To: Design
Subject: Kick-off, ladder-style tall bookcase with five shelves

Customers in flats and small houses want a tall bookcase that doesn't wall off the room. We will offer a ladder-style one, deeper at the foot than at the top, open at the sides and back, sold flat-packed for home assembly. It is a mid-priced product: cost matters, but it must look and feel like proper furniture. Plan for 3,000 a year.

Targets:
- Size in use: at most 1,000 mm wide, 450 mm out from the wall and 1,900 mm high.
- Every shelf takes books 250 mm tall and 160 mm deep.
- Load: 15 kg on each shelf, 75 kg in all. Nothing may yield at 1.5 times that.
- Sag: no more than 4 mm on any shelf with its full load left on for years.
- A sideways push of 100 N at the top shelf must not rack it or loosen it.
- A child's forward pull of 200 N at the top shelf must not tip it, even empty, once it is installed as instructed.
- Floors: it must stand firm where one leg is up to 8 mm low.
- Mass: at most 35 kg assembled.
- Rooms: dry and heated, with the usual swing in humidity between winter and summer.
- Assembly: by the customer, with one hand tool packed in the box. Securing it in the room may need the customer's own tools. It must come apart for a house move and go together again.

We are an ordinary furniture works: saws, planers, moulders, presses, CNC routing and boring, edge banding, sanding and a spray line. Our suppliers cover solid timber, boards and veneers, metal tube and sheet work, glass, plastic mouldings and catalogue hardware.

## Design

**What pulls on an open bookcase**

The books are the easy load. At 1.5 times the rating a shelf carries 22.5 kg, or 221 N, and each end takes 110 N. The sideways push is harder, because with an open back nothing braces the unit. The child's pull is a matter of tipping: 200 N at a shelf about 1.5 m up is 300 Nm, far more than the weight of an empty bookcase can hold.

I set the shelves first. A pitch of 325 mm leaves 285 mm at the lowest point under a shelf, enough for a 250 mm book and a hand. With the lowest shelf top at 205 mm, the highest is at 1,505 mm and the frames end at 1,700 mm. Stretching the pitch to use all 1,900 mm would let A4 files stand on the deeper shelves, but raise the shelf that the child pulls on. The foot is 406 mm deep, which leaves 44 mm for a skirting board, and the top is 200 mm. The front posts therefore lean 6.9 degrees, and the shelves run from 202 to 360 mm deep.

**Side frames**

A frame could be cut whole from one board. But its outline covers about 0.51 m² and only some 0.22 m² is wood, so more than half would be waste. In solid timber the grain would also run across the rungs. Loose members bolted up by the customer would save carton space, but leave twelve joints a side to work loose. I choose two glued ladders of 38 mm oak, each with two posts, five rungs and a top rail. Every joint has two 8 x 40 beech dowels. The posts taper from 30 mm at the foot to 60 mm at the top.

The rungs are 60 mm high with 10 mm edge radii, so 40 mm of flat remains. That is exactly what a shelf's end needs: 15 mm of panel and 25 mm of cleat. The window corners are R25. A rung with that full flare would run out to a feather edge against the post, so I stop the flare about 10 mm beyond the rung's edge and let its blunt end into a shallow seat in the post.

**Shelves that neither sag nor grow**

A plain 15 mm plywood panel at the top shelf, 184 mm deep, sags about 2.6 mm under 15 kg, and creep can double that. Solid oak 30 mm thick would be stiff and give a strong front edge, but five such shelves weigh about 24 kg against 15 kg for what I draw, and take the bookcase to 38 kg. Solid oak also moves about 1% across its width over the seasons, or 3.6 mm on the deepest shelf, and the cleats glued across it would split it.

So the panel is 15 mm oak-veneered plywood, with an oak lip 20 x 30 mm in front and an oak rail 15 x 75 mm behind. Let the lip alone carry half the load: 5 x 74 N x 824³ / (384 x 11,000 x 31,000) = 1.6 mm, or about 3.2 mm after creep. This also sets the width. At 1,000 mm overall the span grows from 824 to 924 mm and the sag by 1.41, to about 4.5 mm. I stay at 900 mm.

**Corners that hold it square**

Shelf pins would carry the books but not resist sway. Glued housings would resist it but never come apart. A plain shelf bolted from below has a lever of only 27.5 mm between its top edge and the bolt. The back rail stands 60 mm above the shelf, and its end pushes on the rear post there while the bolt pulls below, about 85 mm apart.

The worst corner is at the lowest shelf: 100 N x (0.205 + 0.163) m = 37 Nm. Only one end of a shelf gets the long lever, since the joint at the other end opens at the top. If one rear bolt takes it all, the pull is 37 / 0.085 = 435 N. The key at 1.5 Nm gives about 1.5 / (0.2 x 0.006) = 1,250 N of clamp.

A tenon 8 x 40 mm and 24 mm long at each end of the rail enters a slot in the post with 0.4 mm of play and sets the shelf's height and depth. The chamfers on tenon and slot find each other from about 4 mm aside. Two M6 x 30 bolts at each end then pass through the cleat into screw-in steel inserts, which survive repeated undoing. Under each head a conical spring washer, 14 x 7.2 x 0.8 mm, lies on a flat one. A bolt has 12.6 mm of thread engaged and ends 3.4 mm or more short of the hole's floor. At the top shelf the front bolt carries most of an end's load, 93 N. At a friction of 0.35 that needs 270 N of clamp.

In the rear post the inserts are 15 mm long instead of 25, and the rung dowels sit 36 mm apart and 6 mm toward the outer face, so that about 7 mm of oak stays between them.

**Tipping and levelling**

A deeper foot can't answer a 200 N pull within 450 mm. Unstrapped and empty, I estimate that it tips at about 50 N. So a strap of 10 mm nylon webbing with a steel buckle runs from a bracket on each rear post to one on the wall, 1,435 mm up. Ignoring the bookcase's weight and letting one strap take everything: 200 x 1.505 / 1.435 / cos 33° = about 250 N. Brackets and straps are both rated at 270 N, and the brackets' eyes are 11 mm wide to take the webbing.

Each leg has an M6 levelling foot in a 25 mm insert. Wound out 11 mm, it still has 9 mm of thread engaged.

**Making it**

Posts and rungs are planed boards, crosscut, routed from both faces with one edge radius, and bored in jigs. Lips and rails are needed at 15,000 a year each, so both are moulded strip with one section from end to end; the rails then have their tenons routed. Panels are routed underside up, with tongue and pilot holes all on that side. Cleats are planed strip, bored two ways. Frames and shelves are sanded and lacquered after gluing. Dowels, inserts, bolts, washers, screws, feet, brackets and straps are bought.

At the works we glue each frame, drive the inserts and fit the feet, then glue lip, rail and cleats to each panel and screw the cleats. The customer lays the right frame flat, stands the five shelves on it and bolts them, adds the left frame, tightens everything, stands it up, levels it and straps it to the wall.

**Check against the brief**

- Size: met, 900 x 406 x 1,700 mm, or 1,711 mm with the feet wound out 11 mm.
- Books: met. The clear depth is 187 mm at the top shelf and the clear height 285 mm under the cleats. In the rear corners of the second shelf the brackets come down to 233 mm, but about 200 mm of depth is free in front of them. A4 files don't fit between shelves; I accept that to keep the top shelf lower.
- Load at 1.5 times: met by calculation. The lip sees 110 x 824 / 8 / 1,770 = 6.4 N/mm², or about 10 with books at the front of the lowest shelf, against 18 for D30 oak under lasting load.
- Sag: met by calculation, about 3.2 mm with creep; creep to be tested. Books at the front of the lowest shelf put 80% of its load there, but the panel under them doubles the lip's stiffness: 3.2 x 0.8 / 0.5 / 2 = 2.6 mm.
- Sideways push: the bolts hold when new, at 435 N against 1,250 N of clamp; how far it sways is to be tested. Empty and unstrapped, it lifts one side before the full push is reached, at 29 x 9.81 x 0.431 / 1.505 = 81 N. Once fitted, one strap holds the rest with 19 x 1.505 / 1.435 / sin 33° = 37 N.
- Forward pull: met by calculation, but only once the owner has screwed the brackets to the wall, with screws and plugs bought to suit it.
- Floor: met, 11 mm. Nothing stops a foot from being wound right out, so the instructions must set a limit of 11 turns.
- Mass: met, about 17 kg of oak, 11 kg of plywood and 1 kg of hardware, 29 kg.
- Humidity: not yet shown. The plywood panels stay put, but the 15 mm of oak under a bolt head can shrink by 1%, or 0.15 mm. On flat washers alone the bolts would lose their clamp and need retightening. The conical spring washers lie flat after 0.3 mm of travel, at about 1,040 N, which the key reaches at 0.2 x 0.006 x 1,040 = 1.25 Nm. With half that travel gone they still press with about 520 N, and the corners need 435 N. That leaves only 0.025 mm for the oak's creep under the washers, so the clamp must be tested through a dry winter; if it falls short, each head needs a second conical washer, facing the first. The instructions must show their hollow side toward the flat washer. The 16 mm washers begin to dent the oak at about 2 Nm on the key, so the instructions must also warn against force.
- Assembly: met, one 5 mm hexagon key for all 20 bolts. It packs flat, as two frames 38 mm thick and five shelves 100 mm high. The brackets need a screwdriver, the customer's own. For a house move the straps are unbuckled, and they go on again at the new wall. Cable ties would have to be cut and replaced each time. If the owner leaves the straps off after a move, a child can tip it again; a warning label on the frame is needed and isn't in the model yet.
- Cost: not costed; timber, hardware and hours must be priced before release.

It also tips backward easily, at an estimated 9 degrees, so it must stand against a wall.

design.py (build123d, millimetres) builds the pieces and their assembly, and ends with product, the parts list, where each made piece names the folder of its shop programs. Its other words: bodies: what moves as one, the first standing still; joins: how the copies of a body hold; joints: a tree, each at 0 in the pose drawn; flexible: thin and springy; stops: copies that meet at the end of a range; order: each copy with the way it comes from, and how far; show: about six seconds of the product at work; comes_out: pulls right out; carries: the load of its use; yearly: how many are made in a year; spec: the ratings, loads, sizes and flows of such a product.

FILE: design.py
"""Ladder bookcase: two dowelled oak side frames and five bolted-in shelves. It stands against a wall and is strapped to it."""

from functools import cache
from math import atan2, degrees

from build123d import *

WIDTH, DEPTH, HEIGHT = 900, 406, 1700
SHELF_PITCH, TOP_SHELF = 325, 1505
LEVELS = {n: TOP_SHELF - (n - 1) * SHELF_PITCH for n in range(1, 6)}  # shelf tops; shelf 1 is the highest
LEFT, RIGHT = 1, -1  # the way a frame's inner face looks along x
HANDS = {"left": LEFT, "right": RIGHT}

# Side frame
FRAME_T, TOP_DEPTH = 38, 200
POST_FOOT, POST_TOP = 30, 60  # the posts widen upward
RUNG_H, EDGE_R, TOP_R, WINDOW_R = 60, 10, 25, 25
FLARE_H, TIP_R, GLUE_LINE = 12, 10, 0.1  # a flare ends square in a shallow seat of the post, not in a feather edge
DOWEL_D, DOWEL_L, DOWEL_PLAY, DOWEL_PITCH = 8, 40, 0.1, 30
REAR_PITCH, REAR_SHIFT = 36, 6  # behind a rung the dowels straddle an insert, and lie toward the outer face
DOWEL_DEPTH = DOWEL_L / 2 + 1

# Shelf
SPAN = WIDTH - 2 * FRAME_T
FRONT_SET, REAR_SET = 12, 10  # behind the front post's edge, before the rear post's
PANEL_T = 15
LIP_H, LIP_TOP = 30, 10
LIP_T = 20
RAIL_T, RAIL_H = 15, 60
EASE = 1  # the edges that a hand meets are broken
GROOVE_W, GROOVE_DEPTH, TONGUE_L, TONGUE_PLAY = 8, 7, 6.5, 0.3
TENON_T, TENON_H, TENON_L, TENON_PLAY = 8, 40, 24, 0.4
LEAD_IN, ROOT_R = 1.5, 2.5  # a tenon's chamfered end, and its filleted root, which the slot's chamfered mouth takes
SLOT_DEPTH = TENON_L + 1
CLEAT_W, CLEAT_H, CLEAT_R, CLEAT_GAP = 30, 25, 20, 3  # a cleat ends just short of the lip and of the wall

# Hardware
BOLT_D, BOLT_L, BOLT_HOLE, BOLT_BORE, BOLT_SINK = 6, 30, 7, 17, 15  # furniture connector bolt M6
HEAD_D, HEAD_H, SOCKET_AF, SOCKET_DEPTH = 13, 4, 5, 3  # its wide flat head, for a 5 mm hexagon key
FRONT_BOLT = 35  # from the front joint, beyond the dowels' ends
WASHER_D, WASHER_BORE, WASHER_T = 16, 8.4, 1.6  # ISO 7089
SPRING_D, SPRING_BORE, SPRING_T = 14, 7.2, 0.8  # conical spring washer, 0.3 mm higher when slack
INSERT_D, INSERT_L, POST_INSERT_L, INSERT_PILOT = 10, 25, 15, 8.5  # screw-in inserts M6; those in a rear post stop short of its dowels
INSERT_DEPTH, POST_INSERT_DEPTH = INSERT_L + 1, POST_INSERT_L + 1
SCREW_D, SCREW_L, SCREW_HOLE, SCREW_BORE, SCREW_SINK = 4, 30, 4.5, 10, 6
SCREW_POINT, SCREW_PILOT, PILOT_DEPTH, SCREW_END = 5, 2.8, 12, 30
PAD_D, SOLE_D, PAD_H, STUD_L, FOOT_TRAVEL = 20, 16, 5, 20, 11  # levelling foot M6

# Wall restraint: under the top shelf, open to the front, a level strap runs from each rear post back to the wall
BRACKET_L, BRACKET_W, BRACKET_T, BRACKET_HOLES = 44, 20, 4, 30
BRIDGE_L, BRIDGE_UP, BRIDGE_T, EYE_L, EYE_H = 18, 6, 3, 11, 3
BRACKET_SCREW_L, BRACKET_PILOT = 20, 17
STRAP_Z, POST_BRACKET, WALL_BRACKET = TOP_SHELF - 70, 35, 25  # the brackets' middles: height, from the wall, from the post
STRAP_W, STRAP_T, BUCKLE_L, BUCKLE_W, BUCKLE_H, BUCKLE_WALL = 10, 1.5, 20, 15, 6, 2  # webbing with a buckle, rated at 270 N

BOLT_DROP = PANEL_T + CLEAT_H / 2
RUNG_DROP = RUNG_H / 2 - EDGE_R
BARS = {0: HEIGHT - RUNG_H / 2} | {n: z - RUNG_DROP for n, z in LEVELS.items()}  # middles of top rail and rungs
UP = (Align.CENTER, Align.CENTER, Align.MIN)
DOWN = (Align.CENTER, Align.CENTER, Align.MAX)


# A side frame is drawn lying flat: X from its rear edge backward, Y up from the floor, Z through its thickness.
def rise(z):
    return (z - PAD_H) / (HEIGHT - PAD_H)


def front(z):
    return -DEPTH + (DEPTH - TOP_DEPTH) * rise(z)


def post(z):
    return POST_FOOT + (POST_TOP - POST_FOOT) * rise(z)


def rear_joint(z):
    """The rear post's joint face at height z; its normal points to the rungs."""
    return Plane((-post(z), z), x_dir=(0, 0, 1), z_dir=(PAD_H - HEIGHT, POST_FOOT - POST_TOP, 0))


def front_joint(z):
    """The front post's joint face at height z; its normal points to the rungs."""
    run = DEPTH - TOP_DEPTH + POST_TOP - POST_FOOT
    return Plane((front(z) + post(z), z), x_dir=(0, 0, 1), z_dir=(HEIGHT - PAD_H, -run, 0))


def dowels(joint, side=0, bars=BARS):
    places = []
    for n in bars:
        shift, pitch = (REAR_SHIFT, REAR_PITCH) if n and joint is rear_joint else (0, DOWEL_PITCH)
        places += [joint(BARS[n]).location * Pos(-side * shift, way * pitch / 2) for way in (-1, 1)]
    return places


def bolts(n):
    """How far back a shelf's bolts lie: one in the middle of the rear post, one in the rung."""
    z = LEVELS[n] - BOLT_DROP
    return -round(post(z) / 2), round(front(z) + post(z) + FRONT_BOLT)


def inserts(n, side):
    return [Plane((y, LEVELS[n] - BOLT_DROP, side * FRAME_T / 2), z_dir=(0, 0, side)).location for y in bolts(n)]


def bracket_screws(side):
    return [Plane((-POST_BRACKET, STRAP_Z + way * BRACKET_HOLES / 2, side * FRAME_T / 2), z_dir=(0, 0, side)).location for way in (-1, 1)]


def shelf_front(n):
    return round(front(LEVELS[n]) + FRONT_SET)


def cleat_front(n):
    return shelf_front(n) + LIP_T + CLEAT_GAP


def screws(n):
    """How far back a cleat's screws lie: two in a short one, three in a long one."""
    rear, fore = bolts(n)
    ends = [rear - SCREW_END, fore + SCREW_END]
    return ends + [sum(ends) / 2] * (n > 3)


REAR_FOOT, FRONT_FOOT = [Plane((y, PAD_H), z_dir=(0, -1, 0)).location for y in (-POST_FOOT / 2, POST_FOOT / 2 - DEPTH)]
LEAN = degrees(atan2(DEPTH - TOP_DEPTH, HEIGHT - PAD_H))
FRONT_POST_AT = Pos(-DEPTH, PAD_H) * Rot(Z=-LEAN)
BAR_AT = {n: Pos(0, z) for n, z in BARS.items()}
FRAME_AT = {side: Plane.YZ.offset(-side * (WIDTH - FRAME_T) / 2).location for side in HANDS.values()}
FEET_AT = [frame * at for frame in FRAME_AT.values() for at in (REAR_FOOT, FRONT_FOOT)]

# A strap is drawn in the corner of post and wall: X from the post along the wall, Y into the wall.
STRAPS_AT = [Plane((-side * SPAN / 2, 0, STRAP_Z), x_dir=(side, 0, 0), z_dir=(0, 0, side)).location for side in HANDS.values()]
ON_POST = Plane((0, -POST_BRACKET), x_dir=(0, 0, 1), z_dir=(1, 0, 0)).location
ON_WALL = Plane((WALL_BRACKET, 0), x_dir=(0, 0, 1), z_dir=(0, -1, 0)).location


def about(origin, part):
    """A member of the frame, moved to its own origin."""
    return Part([origin.inverse() * part.solid()])


def between_posts(low, top, radius):
    """The room between the posts from one height to another, with round corners."""
    with BuildSketch() as opening:
        Polygon((front(low) + post(low), low), (-post(low), low), (-post(top), top), (front(top) + post(top), top), align=None)
        fillet(opening.vertices(), radius)
    return opening.sketch


def bar_zone(n, flare):
    """The share of the frame that belongs to the top rail (0) or a rung."""
    return between_posts(BARS[n] - RUNG_H / 2 - flare, BARS[n] + RUNG_H / 2 + flare if n else HEIGHT + 2 * TIP_R, TIP_R)


@cache
def frame_outline():
    middles = [*BARS.values(), -2 * RUNG_H]  # the lowest opening runs out between the legs
    with BuildSketch() as outline:
        Polygon((front(PAD_H), PAD_H), (0, PAD_H), (0, HEIGHT), (front(HEIGHT), HEIGHT), align=None)
        fillet(outline.vertices().group_by(Axis.Y)[-1], TOP_R)
        for upper, lower in zip(middles, middles[1:]):
            add(between_posts(lower + RUNG_H / 2, upper - RUNG_H / 2, WINDOW_R), mode=Mode.SUBTRACT)
    return outline.sketch


@cache
def side_frame():
    """The glued-up frame, which its joints part into posts, top rail and rungs."""
    with BuildPart() as frame:
        extrude(frame_outline(), FRAME_T / 2, both=True)
        faces = frame.faces().filter_by(Axis.Z)
        fillet([e for e in faces.edges() if e.center().Y > PAD_H + 1], EDGE_R)
    return frame.part


@cache
def posts():
    """The front and the rear post, with their seats and their holes for the feet."""
    with BuildPart() as pair:
        add(side_frame())
        for n in BARS:
            extrude(bar_zone(n, FLARE_H), FRAME_T, both=True, mode=Mode.SUBTRACT)
        with Locations(REAR_FOOT, FRONT_FOOT):
            Hole(INSERT_PILOT / 2, INSERT_DEPTH)
    return pair.solids().sort_by(Axis.X)


def bar(n, side=0):
    """The top rail (0) or a rung, with its dowel holes."""
    with BuildPart() as cross:
        add(side_frame())
        extrude(bar_zone(n, FLARE_H - GLUE_LINE), FRAME_T, both=True, mode=Mode.INTERSECT)
        with Locations(*dowels(rear_joint, side, [n]), *dowels(front_joint, side, [n])):
            Hole(DOWEL_D / 2, DOWEL_DEPTH)
    return cross.part


def make_top_rail():
    return about(BAR_AT[0], bar(0))


def make_rung(n, side):
    with BuildPart() as rung:
        add(bar(n, side))
        with Locations(inserts(n, side)[1]):
            Hole(INSERT_PILOT / 2, INSERT_DEPTH)
    return about(BAR_AT[n], rung.part)


def make_front_post():
    with BuildPart() as leg:
        add(posts()[0])
        with Locations(*dowels(front_joint)):
            Hole(DOWEL_D / 2, DOWEL_DEPTH)
    return about(FRONT_POST_AT, leg.part)


def slots():
    """Where the back rails' tenons enter a rear post."""
    return [(-REAR_SET - RAIL_T / 2, z + RAIL_H / 2) for z in LEVELS.values()]


def make_rear_post(side):
    with BuildPart() as leg:
        add(posts()[1])
        with Locations(*dowels(rear_joint, side)):
            Hole(DOWEL_D / 2, DOWEL_DEPTH)
        with Locations(*[inserts(n, side)[0] for n in LEVELS]):
            Hole(INSERT_PILOT / 2, POST_INSERT_DEPTH)
        with Locations(*bracket_screws(side)):
            Hole(SCREW_PILOT / 2, BRACKET_PILOT)
        mouths = [Plane((*at, side * FRAME_T / 2), x_dir=(0, 1, 0), z_dir=(0, 0, -side)) for at in slots()]
        with BuildSketch(*mouths):
            SlotOverall(TENON_H + TENON_PLAY, TENON_T + TENON_PLAY)
        extrude(amount=SLOT_DEPTH, mode=Mode.SUBTRACT)
        with BuildSketch(*mouths):
            SlotOverall(TENON_H + TENON_PLAY + 2 * ROOT_R, TENON_T + TENON_PLAY + 2 * ROOT_R)
        extrude(amount=ROOT_R, taper=45, mode=Mode.SUBTRACT)
    return leg.part


# The pieces of a shelf: X along it, Y toward the back, Z up.
def make_panel(n):
    fore, shoulder = shelf_front(n) + LIP_TOP, -REAR_SET - RAIL_T
    tip, tongue = shoulder + TONGUE_L, GROOVE_W - TONGUE_PLAY
    with BuildPart() as panel:
        with BuildSketch(Plane.YZ):
            Polygon((fore, 0), (fore, -PANEL_T), (shoulder, -PANEL_T), (shoulder, -tongue), (tip, -tongue), (tip, 0), align=None)
        extrude(amount=SPAN / 2, both=True)
        with Locations(*[(side * (SPAN - CLEAT_W) / 2, y, -PANEL_T) for side in HANDS.values() for y in screws(n)]):
            Cylinder(SCREW_PILOT / 2, PILOT_DEPTH, align=UP, mode=Mode.SUBTRACT)
    return panel.part


LIP_SECTION = [(EASE, 0), (0, -EASE), (0, EASE - LIP_H), (EASE, -LIP_H), (LIP_T - EASE, -LIP_H), (LIP_T, EASE - LIP_H),
               (LIP_T, -PANEL_T), (LIP_TOP, -PANEL_T), (LIP_TOP, 0)]
RAIL_SECTION = [(EASE, RAIL_H), (0, RAIL_H - EASE), (0, 0), (GROOVE_DEPTH, 0), (GROOVE_DEPTH, -GROOVE_W), (0, -GROOVE_W),
                (0, -PANEL_T), (RAIL_T, -PANEL_T), (RAIL_T, RAIL_H - EASE), (RAIL_T - EASE, RAIL_H)]


def make_front_lip():
    with BuildPart() as lip:
        with BuildSketch(Plane.YZ):
            Polygon(*LIP_SECTION, align=None)
        extrude(amount=SPAN / 2, both=True)
    return lip.part


def make_back_rail():
    with BuildPart() as rail:
        with BuildSketch(Plane.YZ):
            Polygon(*RAIL_SECTION, align=None)
        extrude(amount=SPAN / 2, both=True)
        with BuildSketch(Plane.YZ):
            with Locations((RAIL_T / 2, RAIL_H / 2)):
                SlotOverall(TENON_H, TENON_T, rotation=90)
        extrude(amount=SPAN / 2 + TENON_L, both=True)
        shoulders = rail.faces().filter_by(Axis.X).sort_by(Axis.X)[1:-1]
        fillet([edge for face in shoulders for edge in face.inner_wires()[0].edges()], ROOT_R)
        ends = rail.edges().group_by(Axis.X)
        chamfer(ends[0] + ends[-1], LEAD_IN)
    return rail.part


def make_cleat(n, side):
    with BuildPart() as cleat:
        with BuildSketch(Plane.YZ) as section:
            with Locations((cleat_front(n), 0)):
                Rectangle(-CLEAT_GAP - cleat_front(n), CLEAT_H, align=(Align.MIN, Align.CENTER))
            fillet(section.vertices().group_by(Axis.X)[0].sort_by(Axis.Y)[0], CLEAT_R)
        extrude(amount=CLEAT_W / 2, both=True)
        with Locations(*[Plane((side * CLEAT_W / 2, y, 0), z_dir=(side, 0, 0)) for y in bolts(n)]):
            CounterBoreHole(BOLT_HOLE / 2, BOLT_BORE / 2, BOLT_SINK)
        with Locations(*[Plane((0, y, SCREW_SINK - CLEAT_H / 2), z_dir=(0, 0, -1)) for y in screws(n)]):
            CounterSinkHole(SCREW_HOLE / 2, SCREW_D, counter_sink_angle=90)
            Cylinder(SCREW_BORE / 2, SCREW_SINK, align=UP, mode=Mode.SUBTRACT)
    return cleat.part


# Bought parts
def make_dowel():  # fluted, drawn smooth
    with BuildPart() as dowel:
        Cylinder((DOWEL_D - DOWEL_PLAY) / 2, DOWEL_L)
        chamfer(dowel.edges().filter_by(GeomType.CIRCLE), 1)
    return dowel.part


def make_insert(length):
    with BuildPart() as insert:
        Cylinder(INSERT_D / 2, length, align=DOWN)
        Hole(BOLT_D / 2)
    return insert.part


def make_bolt():
    with BuildPart() as bolt:
        Cylinder(HEAD_D / 2, HEAD_H, align=UP)
        Cylinder(BOLT_D / 2, BOLT_L, align=DOWN)
        with BuildSketch(Plane.XY.offset(HEAD_H)):
            RegularPolygon(SOCKET_AF / 2, 6, major_radius=False)
        extrude(amount=-SOCKET_DEPTH, mode=Mode.SUBTRACT)
    return bolt.part


def make_washer():
    with BuildPart() as washer:
        Cylinder(WASHER_D / 2, WASHER_T, align=UP)
        Hole(WASHER_BORE / 2)
    return washer.part


def make_spring():  # drawn flat, as a tight bolt presses it
    with BuildPart() as spring:
        Cylinder(SPRING_D / 2, SPRING_T, align=UP)
        Hole(SPRING_BORE / 2)
    return spring.part


def make_screw(length):
    r = SCREW_D / 2
    with BuildPart() as screw:
        with BuildSketch(Plane.XZ):
            Polygon((0, 0), (0, -length), (r, SCREW_POINT - length), (r, -r), (2 * r, 0), align=None)
        revolve()
    return screw.part


def make_foot():
    with BuildPart() as foot:
        Cone(PAD_D / 2, SOLE_D / 2, PAD_H, align=UP)
        Cylinder(BOLT_D / 2, STUD_L, align=DOWN)
    return foot.part


def make_bracket():
    with BuildPart() as bracket:
        Box(BRACKET_L, BRACKET_W, BRACKET_T, align=UP)
        Box(BRIDGE_L, BRACKET_W, BRIDGE_UP + BRIDGE_T / 2, align=UP)
        with Locations((0, 0, BRIDGE_UP + BRIDGE_T / 2)):
            Box(EYE_L, BRACKET_W, BRIDGE_T + EYE_H, align=DOWN, mode=Mode.SUBTRACT)
        with BuildSketch(Plane.YZ), Locations((0, BRIDGE_UP)):
            SlotOverall(BRACKET_W, BRIDGE_T)
        extrude(amount=EYE_L / 2, both=True)
        with Locations((0, 0, BRACKET_T)), GridLocations(BRACKET_HOLES, 0, 2, 1):
            CounterSinkHole(SCREW_HOLE / 2, SCREW_D, counter_sink_angle=90)
    return bracket.part


def make_strap():
    """Drawn tight round the bridges of two brackets, without its tail."""
    turns = [(at * Pos(0, way * (BRACKET_W - BRIDGE_T) / 2, BRIDGE_UP)).position for at in (ON_WALL, ON_POST) for way in (-1, 1)]
    buckle = Plane((turns[0] + turns[-1]) / 2, x_dir=turns[0] - turns[-1], z_dir=(turns[0] - turns[-1]).cross(Vector(0, 0, 1)))
    with BuildPart() as strap:
        with BuildSketch():
            core = Polygon(*turns, align=None, mode=Mode.PRIVATE)
            offset(core, BRIDGE_T / 2 + STRAP_T)
            offset(core, BRIDGE_T / 2, mode=Mode.SUBTRACT)
        extrude(amount=STRAP_W / 2, both=True)
        with Locations(buckle.offset(BRIDGE_T / 2)):
            Box(BUCKLE_L, BUCKLE_W, BUCKLE_H, align=UP)
        with Locations(buckle.offset(BRIDGE_T / 2 + STRAP_T)):  # the cam's room, without the cam
            Box(BUCKLE_L - 2 * BUCKLE_WALL, BUCKLE_W - 2 * BUCKLE_WALL, BUCKLE_H, align=UP, mode=Mode.SUBTRACT)
    return strap.part


def cleat_at(n, side):
    return Pos(-side * (SPAN - CLEAT_W) / 2, 0, LEVELS[n] - BOLT_DROP)


if __name__ == "__main__":
    front_post, top_rail, lip, back_rail = make_front_post(), make_top_rail(), make_front_lip(), make_back_rail()
    dowel, bolt, washer, spring, screw, foot = make_dowel(), make_bolt(), make_washer(), make_spring(), make_screw(SCREW_L), make_foot()
    insert, post_insert = make_insert(INSERT_L), make_insert(POST_INSERT_L)
    bracket, strap, short_screw = make_bracket(), make_strap(), make_screw(BRACKET_SCREW_L)
    seats = [FRAME_AT[side] * at for side in FRAME_AT for n in LEVELS for at in inserts(n, side)]
    heads = [cleat_at(n, side) * Pos(0, y, SCREW_SINK - CLEAT_H / 2) * Rot(X=180) for n in LEVELS for side in FRAME_AT for y in screws(n)]
    assembly = Compound(children=[
        FRAME_AT[LEFT] * make_rear_post(LEFT),  # Rear post left-1
        FRAME_AT[RIGHT] * make_rear_post(RIGHT),  # Rear post right-1
        *[frame * FRONT_POST_AT * front_post for frame in FRAME_AT.values()],  # Front post
        *[frame * BAR_AT[0] * top_rail for frame in FRAME_AT.values()],  # Top rail
        FRAME_AT[LEFT] * BAR_AT[1] * make_rung(1, LEFT),  # Rung 1 left-1
        FRAME_AT[LEFT] * BAR_AT[2] * make_rung(2, LEFT),  # Rung 2 left-1
        FRAME_AT[LEFT] * BAR_AT[3] * make_rung(3, LEFT),  # Rung 3 left-1
        FRAME_AT[LEFT] * BAR_AT[4] * make_rung(4, LEFT),  # Rung 4 left-1
        FRAME_AT[LEFT] * BAR_AT[5] * make_rung(5, LEFT),  # Rung 5 left-1
        FRAME_AT[RIGHT] * BAR_AT[1] * make_rung(1, RIGHT),  # Rung 1 right-1
        FRAME_AT[RIGHT] * BAR_AT[2] * make_rung(2, RIGHT),  # Rung 2 right-1
        FRAME_AT[RIGHT] * BAR_AT[3] * make_rung(3, RIGHT),  # Rung 3 right-1
        FRAME_AT[RIGHT] * BAR_AT[4] * make_rung(4, RIGHT),  # Rung 4 right-1
        FRAME_AT[RIGHT] * BAR_AT[5] * make_rung(5, RIGHT),  # Rung 5 right-1
        Pos(Z=LEVELS[1]) * make_panel(1),  # Panel 1-1
        Pos(Z=LEVELS[2]) * make_panel(2),  # Panel 2-1
        Pos(Z=LEVELS[3]) * make_panel(3),  # Panel 3-1
        Pos(Z=LEVELS[4]) * make_panel(4),  # Panel 4-1
        Pos(Z=LEVELS[5]) * make_panel(5),  # Panel 5-1
        *[Pos(0, shelf_front(n), z) * lip for n, z in LEVELS.items()],  # Front lip
        *[Pos(0, -REAR_SET - RAIL_T, z) * back_rail for z in LEVELS.values()],  # Back rail
        cleat_at(1, LEFT) * make_cleat(1, LEFT),  # Cleat 1 left-1
        cleat_at(2, LEFT) * make_cleat(2, LEFT),  # Cleat 2 left-1
        cleat_at(3, LEFT) * make_cleat(3, LEFT),  # Cleat 3 left-1
        cleat_at(4, LEFT) * make_cleat(4, LEFT),  # Cleat 4 left-1
        cleat_at(5, LEFT) * make_cleat(5, LEFT),  # Cleat 5 left-1
        cleat_at(1, RIGHT) * make_cleat(1, RIGHT),  # Cleat 1 right-1
        cleat_at(2, RIGHT) * make_cleat(2, RIGHT),  # Cleat 2 right-1
        cleat_at(3, RIGHT) * make_cleat(3, RIGHT),  # Cleat 3 right-1
        cleat_at(4, RIGHT) * make_cleat(4, RIGHT),  # Cleat 4 right-1
        cleat_at(5, RIGHT) * make_cleat(5, RIGHT),  # Cleat 5 right-1
        *[frame * at * dowel for side, frame in FRAME_AT.items() for at in dowels(rear_joint, side) + dowels(front_joint)],  # Dowel
        *[at * insert for at in seats[1::2] + FEET_AT],  # Insert
        *[at * post_insert for at in seats[::2]],  # Post insert
        *[at * Pos(Z=CLEAT_W - BOLT_SINK) * washer for at in seats],  # Washer
        *[at * Pos(Z=CLEAT_W - BOLT_SINK + WASHER_T) * spring for at in seats],  # Spring washer
        *[at * Pos(Z=CLEAT_W - BOLT_SINK + WASHER_T + SPRING_T) * bolt for at in seats],  # Bolt
        *[at * screw for at in heads],  # Cleat screw
        *[at * foot for at in FEET_AT],  # Foot
        *[at * on * bracket for on in (ON_POST, ON_WALL) for at in STRAPS_AT],  # Bracket
        *[frame * at * Pos(Z=BRACKET_T) * short_screw for side, frame in FRAME_AT.items() for at in bracket_screws(side)],  # Bracket screw
        *[at * strap for at in STRAPS_AT],  # Strap
    ])


def copies(name, first, count):
    return [f"{name}-{first + k}" for k in range(1, count + 1)]

def put(names, way, travel):
    return {"put": names, "from": list(way), "travel": travel}


def made(name, material="oak"):
    return {name: {"folder": name.lower().replace(" ", "_"), "material": material, "finish": "oak"}}


def screw_in(length, grams):
    return {"bought": f"screw-in insert for wood M6 x {length}", "material": "free-cutting steel 11SMnPb30", "finish": "zinc steel", "grams": grams, "threads": [
        {"male": True, "d": INSERT_D, "pitch": -2.5, "from": [0, 0, 0], "to": [0, 0, -length]},
        {"male": False, "d": BOLT_D, "pitch": 1, "from": [0, 0, 0], "to": [0, 0, -length]}]}


pieces = made("Front post") | made("Top rail") | made("Front lip") | made("Back rail")
joins, order, fitted = [], [], 0
REAR_WAY, FRONT_WAY = [Vector(0, joint(0).z_dir.X, joint(0).z_dir.Y) for joint in (rear_joint, front_joint)]

for k, (hand, side) in enumerate(HANDS.items()):
    pieces |= made(f"Rear post {hand}")
    for n in LEVELS:
        pieces |= made(f"Rung {n} {hand}") | made(f"Cleat {n} {hand}")
    rear, fore = f"Rear post {hand}-1", f"Front post-{k + 1}"
    bars = [f"Top rail-{k + 1}", *[f"Rung {n} {hand}-1" for n in LEVELS]]
    rear_dowels, front_dowels = copies("Dowel", 24 * k, 12), copies("Dowel", 24 * k + 12, 12)
    for leg, pins in ((rear, rear_dowels), (fore, front_dowels)):
        joins += [[leg, name, "glue"] for name in bars]
        joins += [[pin, name, "glue"] for i, pin in enumerate(pins) for name in (leg, bars[i // 2])]
    order.append({"group": f"{hand} frame", "steps": [
        {"put": [rear]},
        put(rear_dowels, REAR_WAY, 30),
        put(bars, REAR_WAY, 30),
        put(front_dowels, -FRONT_WAY, 30),
        put([fore], -FRONT_WAY, 30),
        put(copies("Insert", 5 * k, 5) + copies("Post insert", 5 * k, 5), (side, 0, 0), 20),
        put(copies("Insert", 10 + 2 * k, 2), (0, 0, -1), 20),
        put(copies("Foot", 2 * k, 2), (0, 0, -1), 25)]})

for n in LEVELS:
    pieces |= made(f"Panel {n}", "plywood")  # veneered in oak
    rail, cleats = f"Back rail-{n}", [f"Cleat {n} {hand}-1" for hand in HANDS]
    joins += [[f"Panel {n}-1", name, "glue"] for name in (f"Front lip-{n}", rail, *cleats)]
    order.append({"group": f"shelf {n}", "steps": [
        {"put": [f"Panel {n}-1"]},
        put([f"Front lip-{n}"], (0, -1, 0), 20),
        put([rail], (0, 1, 0), 20),
        put(cleats, (0, 0, -1), 30),
        put(copies("Cleat screw", fitted, 2 * len(screws(n))), (0, 0, -1), 45)]})
    fitted += 2 * len(screws(n))

# The wall holds brackets 3 and 4, by screws and plugs that the owner buys to suit it
joins += [[f"Strap-{k}", f"Bracket-{k + wall}", "tie"] for k in (1, 2) for wall in (0, 2)]
order += [  # the owner bolts it together with the right frame lying flat, tightens all bolts last, and stands it at the wall
    {"put": ["@right frame"]},
    *[put([f"@shelf {n}"], (-1, 0, 0), 30) for n in LEVELS],
    put(copies("Washer", 10, 10), (-1, 0, 0), 20),
    put(copies("Spring washer", 10, 10), (-1, 0, 0), 20),
    put(copies("Bolt", 10, 10), (-1, 0, 0), 50),
    put(["@left frame"], (-1, 0, 0), 30),
    put(copies("Washer", 0, 10), (1, 0, 0), 20),
    put(copies("Spring washer", 0, 10), (1, 0, 0), 20),
    put(copies("Bolt", 0, 10), (1, 0, 0), 50),
    put(["Bracket-1"], (1, 0, 0), 20),
    put(copies("Bracket screw", 0, 2), (1, 0, 0), 25),
    put(["Bracket-2"], (-1, 0, 0), 20),
    put(copies("Bracket screw", 2, 2), (-1, 0, 0), 25),
    put(copies("Bracket", 2, 2), (0, -1, 0), 15),  # onto the wall, from the front
    {"put": copies("Strap", 0, 2), "in_place": "threaded"}]

product = {
    "name": "Ladder bookcase",
    "yearly": 3000,
    "pieces": pieces | {
        "Dowel": {"bought": f"fluted beech dowel {DOWEL_D} x {DOWEL_L}", "material": "beech", "finish": "beech", "grams": 2},
        "Insert": screw_in(INSERT_L, 7),
        "Post insert": screw_in(POST_INSERT_L, 4),
        "Washer": {"bought": "ISO7089 M8"},  # 8 x 16: it spreads the wide head's load on the oak
        "Spring washer": {"bought": f"conical spring washer {SPRING_D} x {SPRING_BORE} x {SPRING_T}, 1.1 high", "material": "spring steel C75S",
                          "finish": "zinc steel", "grams": 0.7},
        "Bolt": {"bought": f"furniture connector bolt M{BOLT_D} x {BOLT_L}, flat head {HEAD_D}, hexagon socket {SOCKET_AF}", "material": "cold-heading steel C10C",
                 "finish": "zinc steel", "grams": 9, "threads": [{"male": True, "d": BOLT_D, "pitch": 1, "from": [0, 0, 0], "to": [0, 0, -BOLT_L]}]},
        "Cleat screw": {"bought": f"WOOD {SCREW_D}x{SCREW_L}"},
        "Bracket": {"bought": f"anti-tip bracket {BRACKET_W} x {BRACKET_L}", "material": "PA6", "finish": "white plastic", "grams": 4},
        "Bracket screw": {"bought": f"WOOD {SCREW_D}x{BRACKET_SCREW_L}"},
        # The strap is nylon webbing with a steel buckle
        "Strap": {"bought": f"anti-tip strap, webbing 300 x {STRAP_W} with steel cam buckle, 270 N", "material": "PA6", "finish": "white plastic", "grams": 10, "flexible": True},
        # The foot is a steel stud in a polyethylene pad
        "Foot": {"bought": f"levelling foot M6 x {STUD_L}, plastic pad {PAD_D}", "material": "mild steel S235", "finish": "black plastic", "grams": 6, "threads": [
            {"male": True, "d": BOLT_D, "pitch": 1, "from": [0, 0, 0], "to": [0, 0, -STUD_L]}]}},
    "bodies": {"bookcase": ["Rear post left-1"]} | {f"foot {k}": [f"Foot-{k}"] for k in range(1, 5)},
    "joins": joins,
    # One leg at a time is lifted while its foot is turned, and the bookcase then stands that much higher
    "joints": [{"name": f"level {k}", "type": "screw", "on": "bookcase", "moves": f"foot {k}", "at": list(at.position), "axis": [0, 0, -1],
                "pitch": 1, "range": [0, 360 * (STUD_L + 1)], "comes_out": True} for k, at in enumerate(FEET_AT, 1)],
    "stops": [{"joint": f"level {k}", "at": 0, "between": [f"Foot-{k}", leg]}
              for k, leg in enumerate(("Rear post left-1", "Front post-1", "Rear post right-1", "Front post-2"), 1)],
    "order": order,
    "show": [{"move": {f"level {k}": turns * 360 for k in range(1, 5)}, "seconds": 3} for turns in (FOOT_TRAVEL, 0)],
    "carries": [{"on": [f"Panel {n}-1"], "newtons": 150} for n in LEVELS],
    "spec": {"size": [WIDTH, DEPTH, HEIGHT], "loads": [{"on": name, "newtons": 270, "way": [0, 1, 0]} for name in copies("Bracket", 0, 2)]},  # a tip restraint's rating
}
